Subject: small tracked base for our catalogue

Hello,

We sell grounds-care and field-robot equipment to small workshops, agricultural schools and research labs. They build their own mowers, sprayers and survey robots, and they keep asking us for a bare base. Please design a small electric chassis on two rubber tracks, driven by radio. We expect to sell 200 a year. It is a middle-priced product: cost matters, but so does a breakdown in a field.

It carries 100 kg on top, where customers clamp on their own frames without drilling. Their electronics box, 250 x 120 mm and 5 kg, counts in that load but should sit low down. Our customers own 48 V chargers, so please stay with 48 V. It should run for two hours at a mean draw of 450 W.

Fully laden, it must reach 1 m/s on the level, climb 15 degrees straight ahead, stand there with the power off, and turn on the spot on concrete. With a flat battery, people must be able to push it on level ground.

The bare chassis may be up to 1.2 m long, 900 mm wide, 400 mm high and 90 kg. It needs 70 mm of clearance on hard ground. To spare wet turf, its mean ground pressure when laden must stay under 10 kPa. It works in rain and mud and puts one track over roots and kerbs, but nobody will pressure-wash it.

It must stop if the radio signal is lost, and have a stop button on board. A worn track must be changeable in a customer's workshop with hand tools.

We are an ordinary light-machinery maker. We have machining, welding, sheet-metal work and painting, and we know foundries, forges, tube benders, plastics and rubber moulders, printing services and the usual drive and electrical suppliers.

Regards

**Design reasoning**

**What the ground asks of the drives**

I allow 80 kg for the chassis, so the laden machine weighs 180 kg, or 1,766 N. I take rolling resistance as 7% of the weight and grip on concrete as 0.9.

Climbing 15 degrees needs 457 N plus 119 N of rolling resistance, or 288 N a track. Turning on the spot is harder. With 655 mm of track on the ground and the tracks 600 mm apart, scrubbing takes 1,766 x 0.9 x 655 / (4 x 600) = 434 N a track. Rolling adds 62 N.

**Track width and length**

Two tracks 190 mm wide give 1,766 / (2 x 0.655 x 0.19) = 7.1 kPa. Tracks of 120 mm would give 11.2 kPa and fail. Tracks of 250 mm, with the same room for the frame between them, would make the chassis 910 mm wide.

The loop has 24 pitches of 90 mm. Thirty pitches would add 270 mm of length and break the 1.2 m limit, and a longer contact also makes turning heavier.

**Ten teeth, at the rear**

The sprocket's size sets both clearance and height. Ten teeth give a pitch radius of 143 mm. Nine would lower the drive by 14 mm and leave 68 mm under the chain guards. Twelve would put the top of the tread at 406 mm. Eleven would fit, but needs a tenth more torque for the same pull.

At this radius the climb takes 41 N m a sprocket and the turn 71 N m.

The sprocket sits at the rear, so that in forward travel the ground run pulls on it directly. At the front, the full pull would pass round the idler whenever the machine drove forward.

**Wheels and tracks**

Two 164 mm road wheels a side support the track between idler and sprocket. A third of that size does not fit: only 52 mm remains between the rear tyre and the sprocket's teeth.

- **Tracks:** natural rubber pressed round an endless cord fabric. At 200 N/mm and 180 mm width the fabric breaks at about 36 kN, against a peak drive pull of 700 N.
- **Guidance:** two rows of ribs, 48 mm apart at the foot, run either side of 44 mm wide wheels.
- **Road wheels:** 800 a year justify a mould, so they are glass-filled nylon moulded over a steel hub, with a vulcanised tyre. This asks for draft and even walls.
- **Idlers:** at 214 mm and 400 a year, they are turned from polyethylene instead.
- **Sprockets:** laser-cut from 12 mm S355, with open spokes.

**Two motors across one frame**

A gearmotor on each sprocket's axis looks simplest. But the 500 W, 12:1 unit that I can buy gives 17 N m rated and 35 N m peak, and the climb alone takes 41. It needs a second stage.

So each gearmotor sits ahead of its half shaft and drives it by an 08B chain, 12 to 36 teeth. This gives 17 x 3 x 0.96 = 49 N m rated and 100 N m peak, at 83 rpm. The track's pull stays off the gearbox. Both motors reach across the middle, so the left one lies low and the right one high.

Each 25 mm half shaft runs in two flange bearings. I allow 2 x (700 + 100) = 1.6 kN of track pull, including some pretension. The sprocket overhangs the outer bearing by 90 mm, so the shaft sees 144 N m, or 94 MPa in bending. It is 42CrMo4.

A 5 mm folded drive plate carries each gearmotor and inner bearing. It is S355 in the cold-forming grade S355MC, because it is bent round one thickness. Slots give the chain 3 mm of adjustment each way.

**A frame for overhung wheels**

Every wheel hangs outside the frame, so the rails must resist twist. Each is a 4 mm S235 channel, closed to a box beside the road wheels by a 1.5 mm plate. Except at a lightening window beside the battery, the closed part is some 150 times stiffer in twist than the open channel. Laser cutting, folding and welding in a jig suit 200 frames a year without casting tools.

In reverse the full pull goes round the idler. Its 20 mm axle overhangs its block by 74 mm: 1,600 x 74 / 785 = 151 MPa, in 42CrMo4. A 12 mm doubler backs the rail's thin front tongue there.

An M12 screw moves the axle 15 mm each way. More travel to the rear is impossible, as the idler already comes within 1.6 mm of the front tyre.

**Load above, battery and electronics below**

The high motor reaches 321 mm, so a deck at rail height is out. Two welded arches carry the load at 347 mm. Their flat tops, 53 mm wide between rounded edges, take clamps and leave the bay open from above. With all 1,000 N in the middle of one arch, its 60 x 25 x 2 tube sees 27 MPa. The wall is 2 mm S355 because the mitres also carry the frame's twist.

The battery stands in a folded tray that doubles as a cross member. A slatted floor ahead of it takes the customer's box. A folded aluminium bulkhead stands between the battery and the high motor.

**Power, stopping and cables**

I buy the battery, gearmotors, controllers, bearings, chains and enclosure. A 20 Ah pack would hold 960 Wh and last 2.1 hours when new, but fall short of two hours once aged or cold. So I take 25 Ah, which is 48 x 25 = 1,200 Wh. The tray has no room lengthwise, so the pack is 330 mm wide and nearly fills the space between the rails. Its charge socket faces the rear, where a plug has room.

Each motor has a spring brake of 2 N m, which is 72 N m at the sprocket. Standing on 15 degrees needs 33 N m. A latching lever releases each brake for pushing. The stop button opens the contactor and removes the controllers' enable signal, so the brakes fall in. The receiver's fail-safe stops the motors when the signal is lost.

On the switch box the button would sit only 252 mm above the ground, behind a motor. It therefore stands on a folded 3 mm steel post behind the rear cross member, 394 mm high and 100 mm from the nearer track. Its contacts are potted, and its cable runs to the box in a steel braid. A torn cable stops the machine. One crushed until all its cores touch would not, hence the braid.

The battery cable passes the bulkhead in a rubber grommet, and each motor cable passes its drive plate in one. No cable crosses a moving joint.

**Order of assembly and service**

Weld and coat the frame, then fit stubs, idler axles and controllers. Lower each complete drive in, pin it, and push its half shaft through from outside. Switch box, stop post, bulkhead and floor follow. The post is screwed on, because the right drive passes its place on the way in and out.

The guide ribs cannot pass over mounted wheels. Each slack track is therefore opened round its sprocket, idler and two road wheels on a fixture, and all five slide on together. The battery goes in last.

**Check against the brief**

The cross tube, the thicker drive plates, the thicker idler axle or bumper, the battery's rainproof case and the track fixture asked for below are not in the model that follows. All of them hold up its release.

- **Payload and clamping:** met for 100 kg standing still. On the move, see roots and kerbs.
- **Electronics box:** met for 250 x 120 mm. The floor is 142 mm deep, with 298 mm between the rods' nuts.
- **Supply and running time:** met with a new, full pack, 48 V and 1,200 / 450 = 2.7 h. Three quarters of its 1,200 Wh still last two hours, and its maker has to confirm that much for an aged pack in the cold. Whether the customers' chargers suit a lithium pack and its socket is a question for the buyer.
- **Speed:** met, 83 rpm x 0.9 m = 1.25 m/s, where 1 m/s is asked.
- **Climb and holding:** met by calculation, 41 of 49 N m, and 33 of 72 N m.
- **Turn on concrete:** 71 N m lies between rated and peak torque, so it is allowed in bursts of up to 10 s. To be tested. A laden turn on a 15 degree slope needs about 101 N m and is beyond the drives.
- **Pushing by hand:** to be tested, as is a hand's reach to both release levers between the motors.
- **Size:** met, within 1.2 m, 900 mm and 400 mm. Length is 988 mm, or 1,003 with the idler fully forward; width 790 mm; height 394 mm at the stop button and 349 mm at the treads.
- **Mass:** my sum of the pieces is 82 kg, which is under 90; weigh the first one. The cross tube, the thicker drive plates, the thicker idler axle or bumper and the battery's rainproof case come on top and have to stay within the 8 kg left. Laden, it then weighs up to 190 kg, 6% more than reckoned above: the climb takes 44 N m and the turn 75 N m, still within the drives.
- **Clearance:** met, 82 mm on hard ground against 70. With the lugs sunk into turf, 55 mm remains.
- **Ground pressure:** met, 7.1 kPa, or 7.5 at 190 kg, under the 10 allowed.
- **Rain and mud:** the gearmotors are IP54, which suits splashes. The battery stands in the open and isn't specified as sealed yet: it needs a rainproof case and a cap on its charge socket. To be tested.
- **Roots and kerbs:** not met for lasting use, and to be tested once changed. I estimate 300 MPa at the arch mitres in the worst twist, against a yield of 355 MPa, so their life there is finite. A broken mitre drops the load, so a closed cross tube between the rails must take up the twist; its size has to be worked out against weld fatigue.
- **Stopping:** both means are fitted. The button stands at the rear, clear of motors and tracks, and 6 mm under the 400 mm allowed. Customers' frames have to leave it free. That the machine stops by either means is still to be tried.
- **Track change:** hand tools undo everything, but four wheels come off with the track and a simple fixture is needed, which has to come with each spare track and isn't designed yet. To be tested.
- **Cost:** not costed. Suppliers' prices and our own hours have to be added up before release.
- **Breakdowns in the field:** not shown. The life of bearings and chains has to be worked out, and a laden machine run in mud.

Three more weak spots remain. A laden crash at full speed can bend an idler axle, which yields at about 8 kN. This stays open until a thicker axle or a front bumper has been worked out for that blow, within the same 8 kg. At peak torque I estimate about 400 MPa at the notch beside a drive plate's rear foot, so that place needs a look after a stall test. S355 yields at 355 MPa, and the plate holds the brake, so it must be thicker; by how much has to be worked out for repeated turns too. And the tread over the sprocket stands 1.5 mm above the arches, so a frame that reaches over the tracks there needs packing.

design.py (build123d, millimetres) builds the pieces and their assembly, and ends with product, the parts list, where each made piece names the folder of its shop programs. Its other words: bodies: what moves as one, the first standing still; joins: how the copies of a body hold; joints: a tree, each at 0 in the pose drawn; stops: copies that meet at the end of a range; couples: gears, screws, belts and cables; rolls: how it runs on the floor; cables: drawn only; order: each copy with the way it comes from, and how far; show: about six seconds of the product at work; along: threaded on before the wire is fixed; carries: the load of its use; yearly: how many are made in a year; spec: the ratings, loads, sizes and flows of such a product; drives: what moves each axis; tools: tool points with their payload. Part 1 of 3:

FILE: design.py
"""Electric skid-steer chassis on two rubber tracks. +x is the rear, -y the left side."""
import math

from build123d import *


LEFT, RIGHT = -1, 1
SIDES = (LEFT, RIGHT)
ON_BASE = (Align.CENTER, Align.CENTER, Align.MIN)
HANGING = (Align.CENTER, Align.CENTER, Align.MAX)
LEAD_IN = 0.5

# Track; heights count from the faces of the carcass, which has the pitch line in its middle
TRACK_PITCH, TRACK_BARS, TRACK_W, TRACK_Y = 90, 24, 190, 300
CARCASS, LUG_H = 8, 27
CROWN_H, CROWN_W = 16, (44, 76)  # the carcass thickens toward its middle, where the wheels roll: widths on top and at the foot
POCKET_L, POCKET_DEPTH, POCKET_FLANK, POCKET_W = 10, 15, 30, (14, 18)  # the sprocket drives in pockets of the crown: length on the floor, depth, angle, widths on the floor and at the mouth
PLY_T, PLY_W, PLY_PINS, PLY_PIN_D = 1.2, 180, 6, 3  # cord fabric on the pitch line carries the pull; pins of the mould centre it
FIRST_LUG, BLOCK_LAG, GUIDE_LAG = 46, 6, -29  # along the loop from the idler's top; the lags count from an edge lug
# Rows of a bar: across, along, height, width of the crest. A thin edge lug, a broad shoulder, a low thin arm and a broad nose
CHEVRON = [(95, 0, 25, 5), (92, 0, 26, 5), (81, -2, 26, 5), (79, -3, LUG_H, 11), (54, -12, LUG_H, 11), (52, -13, 24, 6), (34, -26, 24, 6), (15, -43, 24, 6), (12, -44, 26, 12)]
CENTRE_BLOCK = [(25, 0, 2, 22), (20, 0, 22, 17), (15, 0, 22, 17), (9, 0, 19, 17)]
SHOULDER_SLOT, NOSE_SLOT, BLOCK_SLOT, SLOT_DEPTH = [(76, -4, LUG_H, 5), (57, -11, LUG_H, 5)], [(9, -44, 26, 5)], [(13, 0, 19, 9)], 5
BAR_DRAFT, CHEVRON_MIDDLE = 7, -12
GUIDE_H, GUIDE_TIP, GUIDE_GAP, GUIDE_FOOT = 40, 6, 48, 12
GUIDE_RIB = [(86, 0, 1, 10), (33, 0, GUIDE_H, GUIDE_TIP), (29, 0, GUIDE_H, GUIDE_TIP), (GUIDE_GAP / 2, 0, GUIDE_FOOT, GUIDE_TIP + 2 * (GUIDE_H - GUIDE_FOOT) * math.tan(math.radians(BAR_DRAFT)))]
STAGGER = 8  # of a pair of guide ribs one stands so far ahead and the other behind, so that a split drum draws
FINE_RIBS, FINE_RIB_R, FINE_RIB_H = 8, 1.5, 0.8

# Wheels
SPROCKET_TEETH, IDLER_D, ROAD_WHEEL_D, WHEEL_W = 10, 214, 164, 44
IDLER_X, ROAD_WHEEL_X = 29, (233, 416)
TREAD_OUT, CROWN_IN = CARCASS / 2 + LUG_H, CARCASS / 2 + CROWN_H
IDLER_PITCH_R = IDLER_D / 2 + CROWN_IN
SPROCKET_PITCH_R = SPROCKET_TEETH * TRACK_PITCH / (2 * math.pi)
IDLER_Z, SPROCKET_Z = IDLER_PITCH_R + TREAD_OUT, SPROCKET_PITCH_R + TREAD_OUT
ROAD_WHEEL_Z = TREAD_OUT + CROWN_IN + ROAD_WHEEL_D / 2
TRACK_RISE = SPROCKET_PITCH_R - IDLER_PITCH_R
WHEELBASE = (TRACK_BARS * TRACK_PITCH - math.pi * (IDLER_PITCH_R + SPROCKET_PITCH_R)) / 2
WHEELBASE -= TRACK_RISE ** 2 / WHEELBASE  # the upper run slopes
TRACK_SLOPE = 2 * math.atan(TRACK_RISE / WHEELBASE)
SPROCKET_X = IDLER_X + WHEELBASE
RIM_D, RIM_W, WHEEL_WALL, WHEEL_RIBS, WHEEL_RIB_T, TYRE_EDGE_R = 118, 40, 3.5, 12, 2, 10
WHEEL_DISH, WHEEL_POCKET_R = 7, (2.2, 1.6)  # the ribs end so far below the rim; radii in the corners and round the floor
TYRE_RINGS, TYRE_RING = (66, 70), (1.2, 0.6)  # grooves round the sidewalls: their radii; the radius and depth of their section
MOULD_DRAFT = 1
WHEEL_BEARING = (20, 47, 14)  # 6204, sealed on both sides
HUB_W, HUB_D, HUB_LAND_D, HUB_SEAT_D = 40, 54, 41, WHEEL_BEARING[1] - 0.02  # N7 for the turning outer ring
IDLER_HUB_D, IDLER_HUB_OUT, IDLER_HUB_MOUTH = 58, 35, 50
IDLER_SEAT_D, IDLER_GRIP, IDLER_HUB_IN = 55, 0.1, -28
IDLER_GROOVE, IDLER_CIRCLIP = (52, 2.15), (2, 5, 7.2, 6)  # DIN 471
SPACER_D, SPACER_L = 28, HUB_W - 2 * WHEEL_BEARING[2]
SPROCKET_T, SPOKES, SPOKE_W, SPROCKET_RING_R, SPROCKET_BOSS_R = 12, 6, 11, 111, 30
SPROCKET_RIM_R = SPROCKET_PITCH_R - CROWN_IN
TOOTH_H, TOOTH_ROOT, TOOTH_TIP, TOOTH_R = 13.5, 18, 9, 2  # they swing into the pockets with 0.5 to spare
SPROCKET_HUB_D, SPROCKET_HUB_L, SPROCKET_HUB_SEAT = 45, 45, 42

# Frame
RAIL_Y, RAIL_T, RAIL_BEND_R = 190, 4, 4
RAIL_FRONT, RAIL_REAR, RAIL_TOP, RAIL_BOTTOM, TONGUE_BOTTOM = -25, 815, 205, 100, 135
BEAM_X, BEAM_W, SHELF_X, SHELF_W, BEAM_PLATE_T, BEAM_PLATE_AT = (180, 530), 52, 48, 34, 1.5, 45
RAIL_RELIEF, RAIL_RELIEF_R = (11, 15, 45), 10  # behind each flange, where the tail flexes in a turn: depth, length of the floor, length in all
RAIL_WINDOW = (84, 62, 20)  # it lightens the web beside the battery
RAIL_TAIL = [(BEAM_X[1] + RAIL_RELIEF[2], 210), (740, 210), (RAIL_REAR, 166)]  # the top of the web behind the beam
RAIL_WEB_TOP, RAIL_WEB_BOTTOM = RAIL_TOP - RAIL_T - RAIL_BEND_R, RAIL_BOTTOM + RAIL_T + RAIL_BEND_R
ARCH_X, ARCH_TOP, ARCH_HALF, ARCH_LEAN = (86, 464), 347, 153, 24
ARCH_W, ARCH_DEPTH, ARCH_EDGE_R = 60, 25, 3.5
ARCH_WALL = 2  # the mitres carry the frame's twist
ARCH_MITRE = (90 - ARCH_LEAN) / 2
ARCH_LEG_L = (ARCH_TOP - RAIL_TOP) / math.cos(math.radians(ARCH_LEAN))
FRONT_MEMBER_X, FRONT_MEMBER_T, FLOOR_Z = (62, 132, 162), 2, 154
FLOOR_X, FLOOR_W, FLOOR_T, FLOOR_SLOTS, FLOOR_SLOT_PITCH, FLOOR_SLOT = (140, 282), 372, 4, 6, 19, (284, 9)
ROD_X, ROD_Y, ROD_L, ROD_FOOT = (148, 273), 155, 140, 143
BATTERY_X, BATTERY, BATTERY_TOP = 341, (108, 330, 143), 256
BATTERY_SOCKET, BATTERY_SOCKET_AT, BATTERY_PLUG_L, LATCH = (28, 16, 10), (16, -11), 14, (8, 1.5, 0.6)  # latch: width, arm, barb
BATTERY_PANEL = (76, 212, 0.8)  # sunk in the lid
TRAY_T, TRAY_FRONT, TRAY_REAR, TRAY_SHELF_Z, PAD_T = 2, 260, 426, 180, 3
TRAY_Z = BATTERY_TOP - BATTERY[2] - PAD_T - TRAY_T
BATTERY_PLAY, BATTERY_FOAM = 3, (60, 16, 4)  # foam strips take up the play all round and under the bar
TRAY_WALL_X = [BATTERY_X + way * (BATTERY[0] / 2 + BATTERY_PLAY + TRAY_T / 2) for way in (-1, 1)]
BATTERY_STOP = (20, 3, 70)  # leg, wall, length
BAR_L, BAR_T, BAR_LIP, BAR_Z = 330, 2, 14, BATTERY_TOP + BATTERY_PLAY
BAR_FRONT = BATTERY_X - BATTERY[0] / 2 - BATTERY_PLAY + BAR_T  # where its lip's bend begins
BAR_REAR = BATTERY_X - BATTERY[0] / 2 + BATTERY_FOAM[1]
BAR_EAR, BAR_FOAM_Y = (9, 22), 100  # an ear reaches each rod: how far beyond it, width
BULKHEAD_X, BULKHEAD_HALF, BULKHEAD_Z, BULKHEAD_TOP_W, BULKHEAD_T = 505, 153, (186, 287), 48, 2
BULKHEAD_EAR, BULKHEAD_FOOT, BULKHEAD_SCREWS = [(170, 203), (185, 222)], (199, 229, 24), [(520, 206), (520, 222)]  # foot: from, to, length
MOTOR_GROMMET, BATTERY_GROMMET = ((15, 262), 32, 24), ((-62, 260), 28, 20)  # place, hole, bore
REAR_MEMBER, REAR_MEMBER_TOP = (50, 30, 3), 158  # height, flange, wall

# Stubs, idler axles and tensioners
AXLE_D, AXLE_FIT, COLLAR_D, TOMMY_D = WHEEL_BEARING[0], 19.98, 28, 5
AXLE_THREAD, RELIEF_D, RELIEF_W = (16, 1.5), 13.6, 2.5
BOSS_D, BOSS_SPIGOT_D, BOSS_Y = 30, 26, (185, 268)
HUB_IN_Y = TRACK_Y - HUB_W / 2
STUB_Y, IDLER_AXLE_Y, IDLER_THREAD_END, IDLER_THREAD_PITCH = (172, 333), (122, 356), 187, 2.5
STUB_SHOULDERS, IDLER_SHOULDER = (BOSS_Y[0] + 1, HUB_IN_Y + HUB_W - 0.5), HUB_IN_Y + HUB_W + SPACER_L - 0.5
AXLE_WASHER = (21, 44, 8)
TOMMY_Y, IDLER_TOMMY_Y = HUB_IN_Y - 6, HUB_IN_Y - 20
TENSION_TRAVEL, SLOT_W = (-15, 15), 20.5  # back toward the road wheel to fit the track, and forward as it stretches
DOUBLER_T, DOUBLER_X, DOUBLER_TOP, DOUBLER_TAIL = 12, (-10, 90), RAIL_TOP - RAIL_T, [(130, 143), (90, 157)]  # it carries the overhung idler
BLOCK_X, BLOCK_Z, BLOCK_T, BLOCK_THREAD_L = (-18, 44), (-18, 32), 20, 26  # from the axle
TENSION_Z, TENSION_Y, TENSION_L, TENSION_THREAD = 178, RAIL_Y + RAIL_T + DOUBLER_T + BLOCK_T / 2, 70, (12, 1.75)  # a ratchet reaches it between idler and road wheel
LUG_X, LUG_T, LUG_W, LUG_BOTTOM = 104, 8, 37, 162

# Half shafts and chains
SHAFT_D, SHAFT_FIT, SHAFT_COLLAR_D, SHAFT_KEY = 25, 24.98, 30, (8, 7, 4)  # key: width, height, depth in the shaft
UNIT_L, UNIT_W, UNIT_BOLTS, UNIT_HOLE, UNIT_T, UNIT_HUB, UNIT_MID = 130, 68, 99, 16, 14, 27, 16  # UCFL205
INSERT_D, INSERT_W, INSERT_RING_D, INSERT_RING = 52, 17, 33.7, (1.7, 35.8)
GRUB_Z, GRUB_ANGLES = INSERT_RING[1] - 5, (-60, 60)
SHAFT_HOLE_D, UNIT_SLEEVE = 42, (13, 16)  # a spring sleeve round each bolt locates the unit: bore, length
PLATE_Y, PLATE_TOP, PLATE_T, PLATE_BEND_R, PLATE_SLIDE = 80, 205, 5, 5, 3
PLATE_NECK_R, PLATE_RELIEF_R, PLATE_TAIL = 30, 6, 18  # under the neck to the front foot; the relief ahead of the rear foot; the cut corner above it
PLATE_GROMMET = ((446, 217), 24, 18)  # place, hole, bore; the motor cable crosses the plate in it, and its plug passes the bore
EYE_R, EYE_ROOT_R = 17, 12  # the grommet's eye stands on the plate's top edge and leaves the neck whole
FOOT_X, FOOT_L, FOOT_HOLE_X, FOOT_HOLE_Y, FOOT_HOLE_D = ((402, 426), (785, 813)), 42, (414, 799), (46, 64), 7.4
FOOT_PIN_Y, FOOT_PIN = sum(FOOT_HOLE_Y) / 2, (2.4, 4, 10)  # bore, diameter, length
CHAIN_PITCH, CHAIN_LINKS, CHAIN_TEETH, CHAIN_Y, CHAIN_ANGLE = 12.7, 46, (36, 12), 104, -168.5  # 08B-1
ROLLER_D, CHAIN_INNER, CHAIN_OUTER, CHAIN_PIN, CHAIN_H, CHAIN_WHEEL_T = 8.51, 7.75, 14.5, (4.45, 17), 11.8, 7.2
CHAIN_R = [CHAIN_PITCH / 2 / math.sin(math.pi / n) for n in CHAIN_TEETH]
CHAIN_CENTRES = 130.5  # closes the loop of 46 links
CHAIN_HUB_D, CHAIN_HUB_L, SET_SCREW_AT = (50, 33), 30, 21  # ISO 606 allows a hub of 34.3 under 12 teeth
CIRCLIP_Y, CIRCLIP_GROOVE, CIRCLIP = CHAIN_Y - CHAIN_WHEEL_T / 2 + CHAIN_HUB_L, (23.9, 1.3), (1.2, 3, 4.4, 4.2)  # DIN 471: thickness, width, lugs, gap; it sets the chain line
SHAFT_Y = (PLATE_Y - INSERT_RING[1] - 1, TRACK_Y + SPROCKET_HUB_L / 2 - 1)
SHAFT_COLLAR_Y = (RAIL_Y + RAIL_T + INSERT_RING[1], TRACK_Y - SPROCKET_HUB_L / 2)
SHAFT_KEY_L = 28
SHAFT_KEYWAYS = [(y - SHAFT_KEY_L / 2, y + SHAFT_KEY_L / 2) for y in (CIRCLIP_Y - CHAIN_HUB_L / 2 - 1, TRACK_Y)]
GUARD_T, GUARD_LIFT, GUARD_DEPTH, GUARD_POSTS, PILLAR_THREAD_L = 1.5, 30, 25, [(88, 20), (88, -20), (-89, 0)], 10
M4_SUNK_HOLE, M4_SUNK_HEAD = (4.5, 9.4), 8.96  # hole and countersink; ISO 10642
GUARD_EDGE = [(-83, 15), (-57, 67), (0, 91), (166, 25)]  # half of its outline, from the half shaft toward the gearmotor
GUARD_BACK_END, GUARD_BOLT_ROOM = 100, 20
GUARD_HUB_ROOM = (1.5, PLATE_SLIDE + 1.5)  # the guard holds the large wheel within the lead-ins until the half shaft comes

# Gearmotor, bought: z runs outboard from its mounting face, x from the output to the motor. The right one is raised, and the left one lies low
MOTOR_ANGLE, MOTOR_CLOCKING = {LEFT: -174, RIGHT: -54}, {LEFT: -66, RIGHT: -126}  # the motor is turned on its gear case to suit the cable
MOTOR_AT, MOTOR_R, CAN_R, CAP_R, CAP_EDGE_R = 85, 52, 44, 50, 20
CASE_R, CASE_BACK, CASE_BOSS = (44, 30), -45, (42, 9)  # radii round the output and round the pinion; the boss' diameter and height
CAN_Z, FLANGE_END, CAP_END = (-118, -55), -128, -163
CAP_FLUTES, CAP_FLUTE_PITCH, CAP_FLUTE = 4, 12, (7, 3)  # ribs stand between the flutes: width, depth
TIE_BOLT_R, TIE_BOLT_D, TIE_BOLT_ANGLE, OUTLET_Z, OUTLET = 47.5, 5, 60, -66, (15, 12)  # the cable's outlet: diameter, length
MOUNT_PCD, MOUNT_ANGLES = 72, (60, 180, 300)
OUTPUT_D, OUTPUT_JOURNAL, OUTPUT_SHOULDER = 18, (20, -20), CHAIN_Y - PLATE_Y - CHAIN_WHEEL_T / 2  # journal: diameter, inner end
OUTPUT_END, OUTPUT_KEY, OUTPUT_KEY_Z = OUTPUT_SHOULDER + CHAIN_HUB_L, (6, 6, 3.5, 22), 36  # key: width, height, depth, length
RELEASE_SPINDLE, RELEASE_LEVER, RELEASE_TURN = (8, 10), (16, 9, 30), 90  # the brake's hand release; spindle: diameter, length; lever: hub, height, reach
PRESS = 0.03  # interference of plugs

# Motor controllers, bought: x runs along the rail and z inboard
DRIVER_X, DRIVER_Z, DRIVER, DRIVER_FLANGE, DRIVER_SCREWS = 520, 146, (130, 72, 32), (160, 3), (146, 50)
DRIVER_FINS, DRIVER_FIN_PITCH, DRIVER_FIN_GAP = 7, 9, (90, 6, 6)
MOTOR_SOCKET_X, SOCKET, PLUG, PLUG_NOSE = -48, (18, 8), (16, 20), (12, 7, 4.5)  # diameter, length; the nose has a flat that keys it
CLIP_AT, CLIP_BORE, CLIP_REACH = (709, 120), 9, 16
RAIL_TAPPED = [(DRIVER_X + i * DRIVER_SCREWS[0] / 2, DRIVER_Z + j * DRIVER_SCREWS[1] / 2) for i in (-1, 1) for j in (-1, 1)] + [CLIP_AT]

# Switch box, a bought enclosure: it stands between the half shafts, ahead of the rear cross member; its own axes are the chassis', from the middle of its underside
BOX, BOX_X, BOX_Z, BOX_WALL, BOX_R = (125, 80, 100), 721, REAR_MEMBER_TOP - REAR_MEMBER[0], 2.5, 4
BOX_SHELF_X, BOX_SHELF = (660, 805), (72, 20, 1.5)  # width, legs, thickness
LID_H, LID_T, LID_SCREWS, LID_BOSS, LID_THREAD_L = 5, 3, (113, 68), (9, 11), 9  # boss: diameter, length
VENT = (3, 10, 0.3)  # hole, patch, thickness
CONTACTOR_AT, BRANCH_FUSE_AT, POST_AT = (-4, -13), (-32, 24), (11, 24)
CONTACTOR_BODY, BRANCH_FUSE_BODY, POST_BODY, ISOLATOR_BODY = (40, 40, 34), (26, 20, 22), (18, 20, 22), (40, 34, 30)
CONTACTOR_EAR, BRANCH_FUSE_EAR, POST_EAR, EAR_T = 27, 18, 13.5, 4
BOX_SCREWS = [(-46, -24), (24, 5)]
DEVICE_SCREWS = [(x + way * ear, y) for (x, y), ear in ((BRANCH_FUSE_AT, BRANCH_FUSE_EAR), (POST_AT, POST_EAR), (CONTACTOR_AT, CONTACTOR_EAR)) for way in (-1, 1)]
ISOLATOR_ON, STOP_FUSE_ON, VENT_ON, RECEIVER_ON = (0, -9, 74), (0, 22, 74), (90, 0, 86), (180, 0, 40)  # on a wall: the way it faces, across, height
BATTERY_GLAND, FEED_GLANDS = (180, 19, 76), [(side * 90, -side * 43, 25) for side in SIDES]
GLAND = {16: (19, 23, 22), 20: (24, 26, 26)}  # across flats, height, the locknut's flats
STOP_X, STOP_CONTACTS_H, CLAMP_DEPTH = -18, 34, 7  # the stop cable enters the lid at STOP_X
STOP_POST, STOP_POST_AT, STOP_OUT = (22, 3, 20, 41), (90, 112, 355), 25  # post: half of its flat, thickness, depth of its sides and of its top; its place across, foot and top; the button's distance from its face
POST_SCREWS, POST_GROMMET = [(y, z) for y in (-12, 12) for z in (120, 146)], (260, 14, 8)  # grommet: height, hole, bore
PANEL_HOLE, STOP_PANEL = 22.5, 2  # IEC 60947-5-1 hole for the stop button and the isolator
PANEL_NECK, STOP_FUSE_NECK, STOP_FUSE_L, RECEIVER, AERIAL, AERIAL_HOLE_D = 22, 12, 32, (22, 40, 13), (3, 78), 8

# Cables' diameters
BATTERY_LEAD, SUPPLY_LEAD, RADIO_LEAD, STOP_LEAD = 5, 3.6, 2.5, 2
BATTERY_CABLE, MOTOR_CABLE, FEED_CABLE, STOP_CABLE = 14, 9, 9, 7

# Standard parts
HEXAGON = {5: (8, 4.7, 3.5), 6: (10, 5.2, 4), 8: (13, 6.8, 5.3), 10: (16, 8.4, 6.4), 12: (18, 10.8, 7.5), 16: (24, 14.8, 10), 20: (30, 18, 12.5)}  # across flats, nut, head
CAP_HEAD = {4: (7, 3), 5: (8.5, 4), 6: (10, 5)}  # diameter, key
CLINCH = {5: (6.4, 8.7, 2), 6: (8.7, 11, 4)}  # shank, body, height
TAP_DRILL = {8: 6.8, 10: 8.5}
M8_HOLE, M10_HOLE = (8, 18, 22), (10, 24, 29)  # diameter, depth of thread, drilled depth
M8_WASHER, M12_WASHER, M16_WASHER, END_WASHER = (8.4, 16, 1.6), (13, 24, 2.5), (17, 30, 3), (10.5, 40, 4)


# ---------------------------------------------------------------- shapes that many pieces share

def polar(radius, degrees):
    return Vector(radius, 0).rotate(Axis.Z, degrees)


def radial(radius, degrees, z):
    """A place on a wall round the z axis, with z pointing outward."""
    return Rot(0, 0, degrees) * Location((radius, 0, z), (0, 90, 0))


def chamfered(outline):
    """The points (diameter, z) of an outline whose corners are (diameter, z) or (diameter, z, chamfer)."""
    corners = [Vector(c[0] / 2, c[1]) for c in outline]
    points = []
    for k, corner in enumerate(outline):
        here, neighbours = corners[k], (corners[k - 1], corners[(k + 1) % len(corners)])
        points += [here + (other - here).normalized() * corner[2] for other in neighbours] if len(corner) > 2 else [here]
    return [(round(2 * p.X, 6), round(p.Y, 6)) for p in points]


def turned(outline):
    """A solid of revolution about z."""
    with BuildPart() as piece:
        with BuildSketch(Plane.XZ):
            with BuildLine():
                Polyline([(d / 2, z) for d, z in chamfered(outline)], close=True)
            make_face()
        revolve(axis=Axis.Z)
    return piece.part


def ring(bore, outside, z0, z1):
    return turned([(bore, z0), (outside, z0), (outside, z1), (bore, z1)])


def upside_down(x, y, z):
    return Location((x, y, z), (180, 0, 0))


def bent_section(middle_line, t, r):
    """The section of a folded sheet, t thick with inner radius r, round its middle line."""
    with BuildLine(mode=Mode.PRIVATE) as middle:
        FilletPolyline(middle_line, radius=r + t / 2)
    sides = [middle.wire().offset_2d(t / 2, side=side, closed=False) for side in (Side.LEFT, Side.RIGHT)]
    a, b = ([side @ 0, side @ 1] for side in sides)
    if (a[0] - b[0]).length > 1.5 * t:
        b.reverse()
    return Face(Wire([*sides[0].edges(), *sides[1].edges(), Edge.make_line(a[0], b[0]), Edge.make_line(a[1], b[1])]))


def flange(a, b, t, r, height, lip=0):
    """A flange folded up from the edge a-b of a sheet that lies left of it on z = 0 to t; a lip folds back over the sheet."""
    a, b = Vector(a), Vector(b)
    outward = (b - a).normalized().rotate(Axis.Z, -90)
    wall = r + t / 2
    line = [(-t, t / 2), (wall, t / 2)] + ([(wall, height - t / 2), (r + t - lip, height - t / 2)] if lip else [(wall, height)])
    return Solid.extrude(Plane(a, x_dir=outward, z_dir=(a - b).normalized()) * bent_section(line, t, r), b - a)


def channel_section(width, depth, wall):
    """Its back lies on the x axis and its flanges point to +y."""
    with BuildSketch(mode=Mode.PRIVATE) as section:
        Rectangle(width, depth, align=(Align.CENTER, Align.MIN))
        with Locations((0, wall)):
            Rectangle(width - 2 * wall, depth, align=(Align.CENTER, Align.MIN), mode=Mode.SUBTRACT)
    return section.sketch


def drafted(height):
    return height * math.tan(math.radians(MOULD_DRAFT))


def drafted_block(length, width, height, radius):
    """It narrows from z = 0 to its rounded end at that height, which may be negative."""
    with BuildPart(mode=Mode.PRIVATE) as block:
        with BuildSketch():
            Rectangle(length, width)
        with BuildSketch(Plane.XY.offset(height)):
            Rectangle(length - 2 * drafted(abs(height)), width - 2 * drafted(abs(height)))
        loft(ruled=True)
        fillet([edge for edge in block.edges() if abs(edge.center().Z) > 0.1], radius)
    return block.part


def keyed_bore(d, key):
    """A bore with a keyway to DIN 6885 toward +x."""
    with BuildSketch(mode=Mode.PRIVATE) as bore:
        Circle(d / 2)
        Rectangle(keyway_top(d, key), key[0], align=(Align.MIN, Align.CENTER))
    return bore.sketch


def keyway_top(d, key):
    return d / 2 + key[1] - key[2] + 0.3


def shaft_keyway(d, key, middle, length):
    """The room of a keyway to DIN 6885 in the +x side of a shaft along z."""
    with BuildPart(mode=Mode.PRIVATE) as room:
        with BuildSketch(Plane.YZ.offset(d / 2 - key[2])):
            with Locations((0, middle)):
                SlotOverall(length, key[0], rotation=90)
        extrude(amount=key[1])
    return room.part


# ---------------------------------------------------------------- track

def on_loop(s):
    """The place s along the track's pitch line, in the plane of the idler's centre: x runs along the track and y outward."""
    s %= TRACK_BARS * TRACK_PITCH
    slope = math.degrees(TRACK_SLOPE)
    sprocket, wrap = Vector(WHEELBASE, TRACK_RISE), (math.pi + TRACK_SLOPE) * SPROCKET_PITCH_R
    if s < WHEELBASE:
        return Rot(0, 0, slope) * Pos(s, IDLER_PITCH_R)
    if s < WHEELBASE + wrap:
        return Pos(sprocket) * Rot(0, 0, slope - math.degrees((s - WHEELBASE) / SPROCKET_PITCH_R)) * Pos(0, SPROCKET_PITCH_R)
    if s < 2 * WHEELBASE + wrap:
        return Pos(sprocket) * Rot(0, 0, 180) * Pos(s - WHEELBASE - wrap, SPROCKET_PITCH_R)
    return Rot(0, 0, 180 - math.degrees((s - 2 * WHEELBASE - wrap) / IDLER_PITCH_R)) * Pos(0, IDLER_PITCH_R)


def loop_face(height):
    """What the loop encloses at that height over the pitch line."""
    front, rear, sprocket = IDLER_PITCH_R + height, SPROCKET_PITCH_R + height, Vector(WHEELBASE, TRACK_RISE)
    top = 90 + math.degrees(TRACK_SLOPE)
    a, b, c, d = polar(front, top), sprocket + polar(rear, top), sprocket + polar(rear, -90), polar(front, -90)
    return Face(Wire([Edge.make_line(d, c), Edge.make_three_point_arc(c, sprocket + polar(rear, 0), b), Edge.make_line(b, a), Edge.make_three_point_arc(a, polar(front, 180), d)]))


def flat_loft(sections):
    """A loft through polygons whose sides are parallel, so that all its faces are flat."""
    sides = [[a[k - 1], a[k], b[k], b[k - 1]] for a, b in zip(sections, sections[1:]) for k in range(len(a))]
    return Solid(Shell([Face(Wire.make_polygon(corners)) for corners in (sections[0], *sides, sections[-1])]))


def mirrored(rows):
    return [*rows, *((-across, *rest) for across, *rest in reversed(rows))]


def track_bar(rows, s, way=1, middle=0, sunk=0):
    """A bar across the track at s, outside (way 1) or inside (way -1), lofted through its rows; it stands square to the track at its middle. With sunk, it is a slot so deep in such a bar's crest."""
    sections, upright, lean = [], Location((0, 0, 0), on_loop(s + middle).orientation), 2 * math.tan(math.radians(BAR_DRAFT))
    for across, along, height, tip in rows:
        crest = CARCASS / 2 + height
        (low, foot), (high, head) = ((crest - sunk, tip - lean * sunk), (crest + sunk, tip + lean * sunk)) if sunk else ((0, tip + lean * crest), (crest, tip))
        place = Pos(on_loop(s + along).position) * upright
        sections.append([(place * Pos(x, way * y, across)).position for x, y in ((-foot / 2, low), (foot / 2, low), (head / 2, high), (-head / 2, high))])
    return flat_loft(sections)


def ribbed_outline():
    """The carcass' outside, with its fine ribs."""
    with BuildSketch(mode=Mode.PRIVATE) as outline:
        add(loop_face(CARCASS / 2))
        with Locations([on_loop(FIRST_LUG + 3 + k * TRACK_PITCH / FINE_RIBS) * Pos(0, CARCASS / 2 + FINE_RIB_H - FINE_RIB_R) * Rot(0, 0, -90) for k in range(TRACK_BARS * FINE_RIBS)]):
            Circle(FINE_RIB_R)
    return outline.sketch


LUGS = [FIRST_LUG + k * TRACK_PITCH for k in range(TRACK_BARS)]
GUIDES = [s + GUIDE_LAG for s in LUGS]
POCKETS = [s + TRACK_PITCH / 2 for s in GUIDES]


def tread_bars():
    """At each pitch a chevron with slots in its shoulders and nose, and a hollow block behind it."""
    shoulder_slots = mirrored(SHOULDER_SLOT)
    bars = []
    for s in LUGS:
        slots = [track_bar(rows, s, middle=CHEVRON_MIDDLE, sunk=SLOT_DEPTH) for rows in (shoulder_slots[:2], shoulder_slots[2:], mirrored(NOSE_SLOT))]
        bars.append(track_bar(mirrored(CHEVRON), s, middle=CHEVRON_MIDDLE) - slots)
        bars.append(track_bar(mirrored(CENTRE_BLOCK), s + BLOCK_LAG) - track_bar(mirrored(BLOCK_SLOT), s + BLOCK_LAG, sunk=SLOT_DEPTH))
    return bars


def guide_ribs():
    rows = [(across, -math.copysign(STAGGER, across), height, tip) for across, _, height, tip in mirrored(GUIDE_RIB)]
    return [track_bar(rows, s, way=-1) for s in GUIDES]


def drive_pocket(s):
    """It closes up where the track wraps a wheel."""
    mouth, flare = POCKET_L + 2 * POCKET_DEPTH * math.tan(math.radians(POCKET_FLANK)), (POCKET_W[1] - POCKET_W[0]) / POCKET_DEPTH
    floor, rim = ([(on_loop(s + way * length / 2) * Pos(0, -depth)).position for way in (-1, 1)] for length, depth in ((POCKET_L, CROWN_IN - POCKET_DEPTH), (mouth, CROWN_IN)))
    outline = [*floor, 2 * rim[1] - floor[1], 2 * rim[0] - floor[0]]  # the flanks run on past the crown
    inward = (floor[1] - floor[0]).normalized().rotate(Axis.Z, -90)
    return flat_loft([[corner + Vector(0, 0, side * (POCKET_W[0] + flare * inward.dot(corner - floor[0])) / 2) for corner in outline] for side in SIDES])


def track_inside():
    """The room inside the carcass, narrowest at the crown."""
    with BuildPart(mode=Mode.PRIVATE) as room:
        for across, depth in mirrored([(TRACK_W / 2, CARCASS / 2), (CROWN_W[1] / 2, CARCASS / 2), (CROWN_W[0] / 2, CROWN_IN)]):
            with BuildSketch(Plane.XY.offset(across)):
                add(loop_face(-depth))
        loft(ruled=True)
    return room.part


def make_track_ply():
    with BuildPart() as ply:
        with BuildSketch():
            add(loop_face(PLY_T / 2))
            add(loop_face(-PLY_T / 2), mode=Mode.SUBTRACT)
        extrude(amount=PLY_W / 2, both=True)
    return ply.part


def ply_pins(side):
    places = [on_loop(s) * Pos(0, 0, side * (TRACK_W + PLY_W) / 4) for s in LUGS[::TRACK_BARS // PLY_PINS]]
    return [place * Cylinder(PLY_PIN_D / 2, (TRACK_W - PLY_W) / 2, mode=Mode.PRIVATE) for place in places]


def make_track():
    with BuildPart() as track:
        extrude(ribbed_outline(), amount=TRACK_W / 2, both=True)
        add([track_inside(), *map(drive_pocket, POCKETS)], mode=Mode.SUBTRACT)
        add([*tread_bars(), *guide_ribs()], clean=False)
        add([make_track_ply(), *ply_pins(LEFT), *ply_pins(RIGHT)], mode=Mode.SUBTRACT, clean=False)
    return track.part


# ---------------------------------------------------------------- wheels: z points outboard from the track's middle

def make_road_wheel():
    """A web between hub and rim, with ribs on both sides."""
    web, edge, hub, lean = WHEEL_WALL / 2, RIM_W / 2, HUB_W / 2 - 2, 2 * drafted(RIM_W / 2)
    sleeve, inside = HUB_D + 2 * WHEEL_WALL - lean, RIM_D - 2 * WHEEL_WALL + lean
    with BuildPart(mode=Mode.PRIVATE) as pockets:
        with BuildSketch(Plane.XY.offset(edge)) as mouths:
            Circle(inside / 2)
            Circle(sleeve / 2, mode=Mode.SUBTRACT)
            with PolarLocations(0, WHEEL_RIBS):
                Rectangle(RIM_D, WHEEL_RIB_T - lean, align=(Align.MIN, Align.CENTER), mode=Mode.SUBTRACT)
            fillet(mouths.vertices(), WHEEL_POCKET_R[0])
        extrude(amount=edge - web, dir=(0, 0, -1), taper=MOULD_DRAFT)
        fillet(pockets.edges().group_by(Axis.Z)[0], WHEEL_POCKET_R[1])
    dish = turned([(HUB_D, edge), (HUB_D, hub), (sleeve, hub), (inside - 1, edge - WHEEL_DISH), (inside, edge)])
    with BuildPart() as wheel:
        add(turned([(HUB_D, -edge), (RIM_D - lean, -edge), (RIM_D, 0), (RIM_D - lean, edge), (HUB_D, edge)]))
        with Locations((0, 0, 0), upside_down(0, 0, 0)):
            add([pockets.part, dish], mode=Mode.SUBTRACT)
    return wheel.part


def make_tyre():
    lean = 2 * drafted(RIM_W / 2)
    with BuildPart() as tyre:
        with BuildSketch(Plane.XZ) as section:
            half = [((RIM_D - lean) / 2, RIM_W / 2), (RIM_D / 2 + 3, WHEEL_W / 2), (ROAD_WHEEL_D / 2, WHEEL_W / 2)]
            with BuildLine():
                Polyline((RIM_D / 2, 0), *half, *((r, -z) for r, z in reversed(half)), close=True)
            make_face()
            fillet(section.vertices().group_by(Axis.X)[-1], TYRE_EDGE_R)
            with Locations([(r, way * (WHEEL_W / 2 + TYRE_RING[0] - TYRE_RING[1])) for r in TYRE_RINGS for way in (1, -1)]):
                Circle(TYRE_RING[0], mode=Mode.SUBTRACT)
        revolve(axis=Axis.Z)
    return tyre.part


def bearing_seats():
    """The bore of a wheel hub from the outer bearing's shoulder to the inner one's."""
    return [(HUB_SEAT_D, SPACER_L / 2), (HUB_LAND_D, SPACER_L / 2), (HUB_LAND_D, -SPACER_L / 2), (HUB_SEAT_D, -SPACER_L / 2)]


WHEEL_HUB_OUTLINE = [(HUB_D, -HUB_W / 2, LEAD_IN), (HUB_D, HUB_W / 2, LEAD_IN), (HUB_SEAT_D, HUB_W / 2, LEAD_IN), *bearing_seats(), (HUB_SEAT_D, -HUB_W / 2, LEAD_IN)]
IDLER_HUB_OUTLINE = [(IDLER_SEAT_D, IDLER_HUB_IN, 1), (IDLER_SEAT_D, WHEEL_W / 2), (IDLER_HUB_D, WHEEL_W / 2), (IDLER_HUB_D, IDLER_HUB_OUT, 1), (IDLER_HUB_MOUTH, IDLER_HUB_OUT, LEAD_IN),
                     (IDLER_HUB_MOUTH, HUB_W / 2 + 2), (HUB_SEAT_D, HUB_W / 2), *bearing_seats(), (HUB_SEAT_D, IDLER_HUB_IN, LEAD_IN)]
IDLER_GROOVE_Z = (-WHEEL_W / 2 - IDLER_GROOVE[1], -WHEEL_W / 2)
IDLER_BORE = IDLER_SEAT_D - IDLER_GRIP
IDLER_OUTLINE = [(IDLER_D, -WHEEL_W / 2, 2), (IDLER_D, WHEEL_W / 2, 2), (IDLER_BORE, WHEEL_W / 2, LEAD_IN), (IDLER_BORE, -WHEEL_W / 2, LEAD_IN)]
SPACER_OUTLINE = [(AXLE_D + 0.5, 0, 0.3), (SPACER_D, 0, 0.3), (SPACER_D, SPACER_L, 0.3), (AXLE_D + 0.5, SPACER_L, 0.3)]


def make_wheel_hub():
    return turned(WHEEL_HUB_OUTLINE)


def make_idler_hub():
    with BuildPart() as hub:
        add(turned(IDLER_HUB_OUTLINE))
        add(ring(IDLER_GROOVE[0], IDLER_HUB_D, *IDLER_GROOVE_Z), mode=Mode.SUBTRACT)
    return hub.part


def make_bearing_spacer():
    return turned(SPACER_OUTLINE)


def make_idler():
    return turned(IDLER_OUTLINE)


def make_sprocket():
    """One tooth points along +x; the rim between the teeth carries the track's crown."""
    root, tip = math.sqrt(SPROCKET_RIM_R ** 2 - TOOTH_ROOT ** 2 / 4), SPROCKET_RIM_R + TOOTH_H
    with BuildPart() as sprocket:
        with BuildSketch() as outline:
            Circle(SPROCKET_RIM_R)
            with PolarLocations(0, SPROCKET_TEETH):
                Polygon((SPROCKET_RING_R, 0), (root, -TOOTH_ROOT / 2), (tip, -TOOTH_TIP / 2), (tip, TOOTH_TIP / 2), (root, TOOTH_ROOT / 2), align=None)
            fillet([v for v in outline.vertices() if Vector(v).length > SPROCKET_RIM_R - 0.1], TOOTH_R)
            with BuildSketch(mode=Mode.PRIVATE) as windows:
                Circle(SPROCKET_RING_R)
                Circle(SPROCKET_BOSS_R, mode=Mode.SUBTRACT)
                with PolarLocations(0, SPOKES):
                    Rectangle(tip, SPOKE_W, align=(Align.MIN, Align.CENTER), mode=Mode.SUBTRACT)
                fillet(windows.vertices(), 6)
            add(windows.sketch, mode=Mode.SUBTRACT)
            Circle(SPROCKET_HUB_SEAT / 2 + 0.1, mode=Mode.SUBTRACT)
        extrude(amount=SPROCKET_T / 2, both=True)
    return sprocket.part


SPROCKET_HUB_OUTLINE = [(SPROCKET_HUB_D, -SPROCKET_HUB_L / 2, 1), (SPROCKET_HUB_D, -SPROCKET_T / 2), (SPROCKET_HUB_SEAT, -SPROCKET_T / 2), (SPROCKET_HUB_SEAT, SPROCKET_HUB_L / 2, 1),
                        (SHAFT_D, SPROCKET_HUB_L / 2, LEAD_IN), (SHAFT_D, -SPROCKET_HUB_L / 2, 1)]


def make_sprocket_hub():
    with BuildPart() as hub:
        add(turned(SPROCKET_HUB_OUTLINE))
        extrude(keyed_bore(SHAFT_D, SHAFT_KEY), amount=SPROCKET_HUB_L, both=True, mode=Mode.SUBTRACT)
    return hub.part


# ---------------------------------------------------------------- axles: z is the distance from the chassis' middle

def threaded_end(shoulder, end):
    """From the shoulder of a 20 mm seat over the relief to the end of the M16 x 1.5 thread."""
    way = math.copysign(1, end - shoulder)
    return [(AXLE_FIT, shoulder, LEAD_IN), (RELIEF_D, shoulder), (RELIEF_D, shoulder + way * RELIEF_W), (AXLE_THREAD[0], shoulder + way * RELIEF_W), (AXLE_THREAD[0], end, 1), (0, end)]


def axle_collar(start):
    return [(AXLE_FIT, start), (COLLAR_D, start, LEAD_IN), (COLLAR_D, HUB_IN_Y, LEAD_IN), (AXLE_FIT, HUB_IN_Y)]


STUB_OUTLINE = [*reversed(threaded_end(STUB_SHOULDERS[0], STUB_Y[0])), *axle_collar(BOSS_Y[1]), *threaded_end(STUB_SHOULDERS[1], STUB_Y[1])]
IDLER_AXLE_OUTLINE = [(0, IDLER_AXLE_Y[0]), (AXLE_FIT, IDLER_AXLE_Y[0], 1.5), *axle_collar(TENSION_Y + BLOCK_T / 2), *threaded_end(IDLER_SHOULDER, IDLER_AXLE_Y[1])]
STUB_BOSS_OUTLINE = [(BOSS_SPIGOT_D, BOSS_Y[0], LEAD_IN), (BOSS_SPIGOT_D, RAIL_Y + RAIL_T), (BOSS_D, RAIL_Y + RAIL_T), (BOSS_D, BOSS_Y[1], LEAD_IN), (AXLE_D, BOSS_Y[1], 1), (AXLE_D, BOSS_Y[0], LEAD_IN)]


def axle(outline, tommy_y):
    with BuildPart() as piece:
        add(turned(outline))
        with Locations((0, 0, tommy_y)):  # a tommy bar holds it while its nuts are drawn
            Cylinder(TOMMY_D / 2, 2 * COLLAR_D, rotation=(0, 90, 0), mode=Mode.SUBTRACT)
    return piece.part


def make_stub():
    return axle(STUB_OUTLINE, TOMMY_Y)


def make_idler_axle():
    return axle(IDLER_AXLE_OUTLINE, IDLER_TOMMY_Y)


def make_stub_boss():
    return turned(STUB_BOSS_OUTLINE)


def make_axle_block():
    """About the axle; y is up and z runs across from its middle."""
    with BuildPart() as block:
        with Locations((BLOCK_X[0], BLOCK_Z[0])):
            Box(BLOCK_X[1] - BLOCK_X[0], BLOCK_Z[1] - BLOCK_Z[0], BLOCK_T, align=(Align.MIN, Align.MIN, Align.CENTER))
        with Locations((0, 0, BLOCK_T / 2), Location((0, 0, -BLOCK_T / 2), (180, 0, 0))):
            CounterSinkHole(AXLE_D / 2, AXLE_D / 2 + 1, counter_sink_angle=90)
        with Locations(Location((BLOCK_X[0], TENSION_Z - IDLER_Z, 0), (0, -90, 0))):
            CounterBoreHole(TENSION_THREAD[0] / 2, M12_WASHER[0] / 2, BLOCK_X[1] - BLOCK_X[0] - BLOCK_THREAD_L)
    return block.part


def make_tension_lug():
    """About the screw; it fills the corner between the rail's web (at -x) and its top flange (at +y)."""
    web, top, low = RAIL_Y + RAIL_T - TENSION_Y, RAIL_TOP - RAIL_T - TENSION_Z, LUG_BOTTOM - TENSION_Z
    with BuildPart() as lug:
        with BuildSketch():
            Polygon((web, low), (web + LUG_W - 8, low), (web + LUG_W, low + 8), (web + LUG_W, top - 8), (web + LUG_W - 8, top), (web + 6, top), (web, top - 6), align=None)
            Circle(6.5, mode=Mode.SUBTRACT)
        extrude(amount=LUG_T / 2, both=True)
    return lug.part


# ---------------------------------------------------------------- frame

def axle_slot():
    with BuildSketch(mode=Mode.PRIVATE) as slot:
        with Locations((IDLER_X - sum(TENSION_TRAVEL) / 2, IDLER_Z)):
            SlotOverall(TENSION_TRAVEL[1] - TENSION_TRAVEL[0] + AXLE_D, SLOT_W)
    return slot.sketch


RAIL_TOP_TAPPED = [(x, RAIL_TOP, y - RAIL_Y) for x, y in BULKHEAD_SCREWS]


def make_left_rail():
    """The web lies on z = 0, x and y are the chassis' x and height, and the flanges point outboard."""
    depth, floor, length = RAIL_RELIEF
    end, low, high = BEAM_X[1], RAIL_WEB_BOTTOM + depth, RAIL_WEB_TOP - depth
    with BuildPart() as rail:
        with BuildSketch() as web:
            Polygon((RAIL_FRONT, TONGUE_BOTTOM), (BEAM_X[0] - 45, TONGUE_BOTTOM), (BEAM_X[0] - 8, RAIL_WEB_BOTTOM),
                    (end, RAIL_WEB_BOTTOM), (end, low), (end + floor, low), (end + length, RAIL_WEB_BOTTOM), (RAIL_REAR, RAIL_WEB_BOTTOM), *reversed(RAIL_TAIL),
                    (end + floor, high), (end, high), (end, RAIL_WEB_TOP), (RAIL_FRONT, RAIL_WEB_TOP), align=None)
            fillet([v for v in web.vertices() if v.X == RAIL_FRONT or v.Y > RAIL_TOP], 2.5)
            fillet([v for v in web.vertices() if min(abs(v.Y - low), abs(v.Y - high)) < 0.1], RAIL_RELIEF_R)
            add(axle_slot(), mode=Mode.SUBTRACT)
            with Locations([(x, ROAD_WHEEL_Z) for x in ROAD_WHEEL_X]):
                Circle(BOSS_SPIGOT_D / 2 + 0.1, mode=Mode.SUBTRACT)
            add(Pos(SPROCKET_X, SPROCKET_Z) * unit_holes(), mode=Mode.SUBTRACT)
            with Locations((BATTERY_X, (RAIL_TOP + RAIL_BOTTOM) / 2)):
                RectangleRounded(*RAIL_WINDOW, mode=Mode.SUBTRACT)
            with Locations(RAIL_TAPPED):
                Circle(2, mode=Mode.SUBTRACT)
        extrude(amount=RAIL_T)
        add(flange((BEAM_X[1], RAIL_WEB_TOP), (SHELF_X, RAIL_WEB_TOP), RAIL_T, RAIL_BEND_R, BEAM_W))
        with Locations((BEAM_X[0], RAIL_TOP, SHELF_W)):  # narrower beside the idler
            Box(BEAM_X[0], RAIL_T, BEAM_W, align=(Align.MAX, Align.MAX, Align.MIN), mode=Mode.SUBTRACT)
        add(flange((BEAM_X[0], RAIL_WEB_BOTTOM), (BEAM_X[1], RAIL_WEB_BOTTOM), RAIL_T, RAIL_BEND_R, BEAM_W))
        with Locations([Location(hole, (-90, 0, 0)) for hole in RAIL_TOP_TAPPED]):
            Hole(2, RAIL_T)
    return rail.part


def make_right_rail():
    with BuildPart() as rail:
        mirror(make_left_rail(), about=Plane.XY)
    return rail.part


def doubler_blank():
    front, rear = DOUBLER_X
    with BuildPart(mode=Mode.PRIVATE) as blank:
        with BuildSketch() as outline:
            Polygon((front, TONGUE_BOTTOM), (DOUBLER_TAIL[0][0], TONGUE_BOTTOM), *DOUBLER_TAIL, (rear, DOUBLER_TOP), (front, DOUBLER_TOP), align=None)
            fillet([v for v in outline.vertices() if v.Y < RAIL_WEB_TOP], 4)
            add(axle_slot(), mode=Mode.SUBTRACT)
        extrude(amount=DOUBLER_T / 2, both=True)
    return blank.part


def make_doubler():
    """It lies on the outside of the rail's tongue; x and y are the chassis' x and height."""
    with BuildPart() as doubler:
        add(doubler_blank())
        chamfer(doubler.edges().filter_by(Axis.X).group_by(Axis.Y)[-1], RAIL_BEND_R)  # one bevel clears the rail's bend, and the other takes the weld to its flange
    return doubler.part


def unit_holes():
    """Shaft and bolt holes of a UCFL205."""
    with BuildSketch(mode=Mode.PRIVATE) as holes:
        Circle(SHAFT_HOLE_D / 2)
        with GridLocations(UNIT_BOLTS, 0, 2, 1):
            Circle(UNIT_HOLE / 2)
    return holes.sketch


def make_beam_plate():
    """Closes the rail to a box; x and y are the chassis' x and height."""
    with BuildPart() as plate:
        with BuildSketch():
            with Locations((BEAM_X[0], RAIL_BOTTOM + RAIL_T)):
                Rectangle(BEAM_X[1] - BEAM_X[0], RAIL_TOP - RAIL_BOTTOM - 2 * RAIL_T, align=Align.MIN)
            with Locations([(x, ROAD_WHEEL_Z) for x in ROAD_WHEEL_X]):
                Circle(BOSS_D / 2 + 0.1, mode=Mode.SUBTRACT)
        extrude(amount=BEAM_PLATE_T / 2, both=True)
    return plate.part


def mitred_tube(length, start, end):
    """Arch tube along z from 0, its outer side on y = 0; each cut runs through that side's edge and turns so that the inner side gets shorter by its angle."""
    with BuildPart() as bar:
        with BuildSketch(Plane.XY.offset(-ARCH_W)):
            with Locations((0, ARCH_DEPTH / 2)):
                RectangleRounded(ARCH_W, ARCH_DEPTH, ARCH_EDGE_R)
                RectangleRounded(ARCH_W - 2 * ARCH_WALL, ARCH_DEPTH - 2 * ARCH_WALL, ARCH_EDGE_R - ARCH_WALL, mode=Mode.SUBTRACT)
        extrude(amount=length + 2 * ARCH_W)
        split(bisect_by=Plane.XY.rotated((start, 0, 0)), keep=Keep.TOP)
        split(bisect_by=Plane((0, 0, length), z_dir=Vector(0, 0, 1).rotate(Axis.X, -end)), keep=Keep.BOTTOM)
    return bar.part


def make_arch_top():
    return mitred_tube(2 * ARCH_HALF, ARCH_MITRE, ARCH_MITRE)

def make_arch_leg():
    return mitred_tube(ARCH_LEG_L, ARCH_MITRE, ARCH_LEAN)


def rod_holes(x):
    with BuildPart(mode=Mode.PRIVATE) as holes:
        with Locations([(x, side * ROD_Y) for side in SIDES]):
            Cylinder(3.3, ARCH_TOP, align=ON_BASE)
    return holes.part


def make_front_member():
    t, (front, step, rear) = FRONT_MEMBER_T, FRONT_MEMBER_X
    with BuildPart() as member:
        with BuildSketch(Plane.XZ):
            add(bent_section([(front, TONGUE_BOTTOM + t / 2), (step, TONGUE_BOTTOM + t / 2), (step, FLOOR_Z - t / 2), (rear, FLOOR_Z - t / 2)], t, 1.5 * t))
        extrude(amount=RAIL_Y, both=True)
        add(rod_holes(ROD_X[0]), mode=Mode.SUBTRACT)
    return member.part


def make_battery_tray():
    t, (front, rear) = TRAY_T, TRAY_WALL_X
    with BuildPart() as tray:
        with BuildSketch(Plane.XZ):
            add(bent_section([(TRAY_FRONT, FLOOR_Z - t / 2), (front, FLOOR_Z - t / 2), (front, TRAY_Z + t / 2), (rear, TRAY_Z + t / 2), (rear, TRAY_SHELF_Z - t / 2), (TRAY_REAR, TRAY_SHELF_Z - t / 2)], t, t))
        extrude(amount=RAIL_Y, both=True)
        add(rod_holes(ROD_X[1]), mode=Mode.SUBTRACT)
        with BuildSketch(Plane.XY.offset(TRAY_Z)):
            with Locations((BATTERY_X, 0)):  # rain runs out
                with GridLocations(0, 88, 1, 3):
                    RectangleRounded(70, 70, 10)
            with Locations([(FOOT_HOLE_X[0], side * y) for side in SIDES for y in FOOT_HOLE_Y]):
                Circle(CLINCH[6][0] / 2)
            with Locations([(FOOT_HOLE_X[0], side * FOOT_PIN_Y) for side in SIDES]):
                Circle(FOOT_PIN[1] / 2)
        extrude(amount=BATTERY[2], mode=Mode.SUBTRACT)
    return tray.part


def make_battery_stop():
    leg, wall, length = BATTERY_STOP
    with BuildPart() as stop:
        with BuildSketch():
            Rectangle(leg, wall, align=Align.MIN)
            Rectangle(wall, leg, align=Align.MIN)
        extrude(amount=length / 2, both=True)
    return stop.part


REAR_FOOT_HOLES, REAR_PIN_HOLES = ([(RAIL_REAR - FOOT_HOLE_X[1], side * y, REAR_MEMBER[0] / 2) for side in SIDES for y in places] for places in (FOOT_HOLE_Y, [FOOT_PIN_Y]))


def make_rear_member():
    """Along y; its back lies on x = 0 and its flanges point to +x."""
    height, depth, wall = REAR_MEMBER
    with BuildPart() as member:
        with BuildSketch(Plane.XZ):
            add(channel_section(height, depth, wall), rotation=-90)
        extrude(amount=RAIL_Y, both=True)
        with Locations(REAR_FOOT_HOLES):
            Hole(CLINCH[6][0] / 2, wall)
        with Locations(REAR_PIN_HOLES):
            Hole(FOOT_PIN[1] / 2, wall)
        with Locations([Location((0, -STOP_POST_AT[0] - y, z - REAR_MEMBER_TOP + height / 2), (0, -90, 0)) for y, z in POST_SCREWS]):
            Hole(CLINCH[6][0] / 2, wall)
    return member.part


def make_box_shelf():
    """It reaches forward from under the rear cross member, and is the switch box's skid; its axes are the box's."""
    width, legs, t = BOX_SHELF
    y = (width - t) / 2
    with BuildPart() as shelf:
        with BuildSketch(Plane.YZ.offset(BOX_SHELF_X[0] - BOX_X)):
            add(bent_section([(-y, -legs), (-y, -t / 2), (y, -t / 2), (y, -legs)], t, t))
        extrude(amount=BOX_SHELF_X[1] - BOX_SHELF_X[0], dir=(1, 0, 0))
        with Locations(BOX_SCREWS + DEVICE_SCREWS):
            Hole(CLINCH[5][0] / 2)
    return shelf.part


def make_stop_post():
    """It carries the stop button behind the rear cross member; x runs across from its middle, y is the height, and z runs rearward from its face."""
    (half, t, side, top), (_, low, high) = STOP_POST, STOP_POST_AT
    edge = high - 2 * t
    with BuildPart() as post:
        with BuildSketch():
            Polygon((-half, low), (half, low), (half, edge), (-half, edge), align=None)
            with Locations(POST_SCREWS):
                Circle(3.3, mode=Mode.SUBTRACT)
            with Locations((0, POST_GROMMET[0])):
                Circle(POST_GROMMET[1] / 2, mode=Mode.SUBTRACT)
        extrude(amount=t)
        add([flange((half, low + t), (half, edge - t), t, t, side), flange((-half, edge - t), (-half, low + t), t, t, side)])
        add(flange((half, edge), (-half, edge), t, t, top))
        with Locations(Location((0, high, STOP_OUT), (-90, 0, 0))):
            Hole(PANEL_HOLE / 2, t)
    return post.part


def make_floor():
    middle = sum(FLOOR_X) / 2
    with BuildPart() as floor:
        with BuildSketch():
            with Locations((middle, 0)):
                RectangleRounded(FLOOR_X[1] - FLOOR_X[0], FLOOR_W, 3)
                with GridLocations(FLOOR_SLOT_PITCH, 0, FLOOR_SLOTS, 1):
                    SlotOverall(*FLOOR_SLOT, rotation=90, mode=Mode.SUBTRACT)
        extrude(amount=FLOOR_T)
        add([rod_holes(x) for x in ROD_X], mode=Mode.SUBTRACT)
    return floor.part


def make_battery_bar():
    """A narrow angle over the battery's front edge."""
    t, end, (beyond, ear_w) = BAR_T, BAR_L / 2, BAR_EAR
    half = [(BAR_REAR, end), (ROD_X[1] - beyond, end), (ROD_X[1] - beyond, end - ear_w), (BAR_FRONT, end - ear_w)]
    lip_end = end - ear_w - 2 * t
    with BuildPart() as bar:
        with BuildSketch() as plan:
            Polygon(*half, *((x, -y) for x, y in reversed(half)), align=None)
            fillet([v for v in plan.vertices() if abs(v.X - BAR_FRONT) > 0.1], 5)
        extrude(amount=t)
        add(upside_down(0, 0, t) * flange((BAR_FRONT, lip_end), (BAR_FRONT, -lip_end), t, t, BAR_LIP))
        add(rod_holes(ROD_X[1]), mode=Mode.SUBTRACT)
    return bar.part


def make_bulkhead():
    """It screens the drives from the battery bay; x is the chassis' y, y the height, and z runs rearward from its face."""
    t, (low, high), (foot_in, foot_out, foot_l) = BULKHEAD_T, BULKHEAD_Z, BULKHEAD_FOOT
    top, foot, inside = high - 2 * t, RAIL_TOP + 2 * t, RAIL_Y - 3
    half = [(inside, low), (inside, RAIL_TOP - RAIL_T), (RAIL_Y + RAIL_T, foot), (foot_out, foot), (foot_out, BULKHEAD_EAR[1][1]), *reversed(BULKHEAD_EAR), (BULKHEAD_HALF, BULKHEAD_EAR[0][1]), (BULKHEAD_HALF, top)]
    with BuildPart() as bulkhead:
        with BuildSketch() as outline:
            Polygon(*mirrored(half), align=None)
            fillet([v for v in outline.vertices() if min(abs(v.Y - top), abs(v.Y - foot)) > 0.1], 4)
            with Locations([(side * (PLATE_Y + PLATE_T / 2), low) for side in SIDES]):  # the drive plates pass
                SlotCenterToCenter(2 * (PLATE_TOP - low), 2 * PLATE_T, rotation=90, mode=Mode.SUBTRACT)
            for at, hole, _ in (MOTOR_GROMMET, BATTERY_GROMMET):
                with Locations(at):
                    Circle(hole / 2, mode=Mode.SUBTRACT)
        extrude(amount=t)
        add(flange((BULKHEAD_HALF, top), (-BULKHEAD_HALF, top), t, t, BULKHEAD_TOP_W))
        add([flange((start, foot), (start + foot_out - foot_in, foot), t, t, foot_l) for start in (-foot_out, foot_in)])
        with Locations([Location((side * y, RAIL_TOP + t, x - BULKHEAD_X), (-90, 0, 0)) for x, y in BULKHEAD_SCREWS for side in SIDES]):
            Hole(2.5, t)
    return bulkhead.part


def make_battery_foam():
    with BuildPart() as strip:
        Box(*BATTERY_FOAM, align=ON_BASE)
    return strip.part


def make_battery_pad():
    with BuildPart() as pad:
        with BuildSketch():
            RectangleRounded(BATTERY[0] - 4, BATTERY[1] - 2, 4)
            with GridLocations(0, 88, 1, 3):
                RectangleRounded(70, 70, 10, mode=Mode.SUBTRACT)
        extrude(amount=PAD_T)
    return pad.part


ON_BATTERY = Plane((BATTERY[0] / 2, *BATTERY_SOCKET_AT), x_dir=(0, 1, 0), z_dir=(1, 0, 0)).location  # the socket's foot, on the rear face


def make_battery():
    """Its top lies on z = 0."""
    depth, width, height = BATTERY
    with BuildPart() as battery:
        Box(depth, width, height, align=HANGING)
        fillet(battery.edges().filter_by(Axis.Z), 6)
        fillet(battery.edges().group_by(Axis.Z)[-1], 2)
        with BuildSketch(Plane.XY.offset(-19)):  # the lid's seam
            Rectangle(depth + 2, width + 2)
            RectangleRounded(depth - 2, width - 2, 5, mode=Mode.SUBTRACT)
        extrude(amount=1.5, mode=Mode.SUBTRACT)
        with BuildSketch():
            RectangleRounded(*BATTERY_PANEL[:2], 4)
        extrude(amount=-BATTERY_PANEL[2], mode=Mode.SUBTRACT)
        add(ON_BATTERY * battery_socket())
        with Locations(Location((depth / 2, -130, -30), (0, 90, 0))):  # charge socket
            Cylinder(11, 4, align=ON_BASE)
    return battery.part


def battery_nose(play=0):
    """One corner is cut, so that the plug goes in one way only."""
    with BuildSketch(mode=Mode.PRIVATE) as nose:
        Rectangle(BATTERY_SOCKET[0] - 3 - play, BATTERY_SOCKET[1] - 3 - play)
        chamfer(nose.vertices().group_by(Axis.X)[-1].sort_by(Axis.Y)[-1], 3)
    return nose.sketch


def battery_socket():
    wide, high, deep = BATTERY_SOCKET
    with BuildPart(mode=Mode.PRIVATE) as socket:
        Box(wide, high, deep, align=ON_BASE)
        extrude(battery_nose(), amount=deep, dir=(0, 0, 1), mode=Mode.SUBTRACT)
        with GridLocations(wide, 0, 2, 1):  # the latches catch here
            Box(2 * LATCH[2], LATCH[0] + 1, deep / 2, align=ON_BASE, mode=Mode.SUBTRACT)
    return socket.part


def make_battery_plug():
    """On the socket's axes, with a latch on each side."""
    (wide, high, deep), (width, arm, barb) = BATTERY_SOCKET, LATCH
    x = wide / 2
    with BuildPart() as plug:
        with BuildSketch(Plane.XZ):
            Polygon((x, 1), (x + arm, 1), (x + arm, deep + BATTERY_PLUG_L), (x, deep + BATTERY_PLUG_L), (x, deep / 2), (x - barb, deep / 2), align=None)
            mirror(about=Plane.YZ)
        extrude(amount=width / 2, both=True)
        with Locations((0, 0, deep)):
            Box(wide, high, BATTERY_PLUG_L, align=ON_BASE)
        extrude(Pos(0, 0, deep) * battery_nose(0.1), amount=deep - 1, dir=(0, 0, -1))
    return plug.part
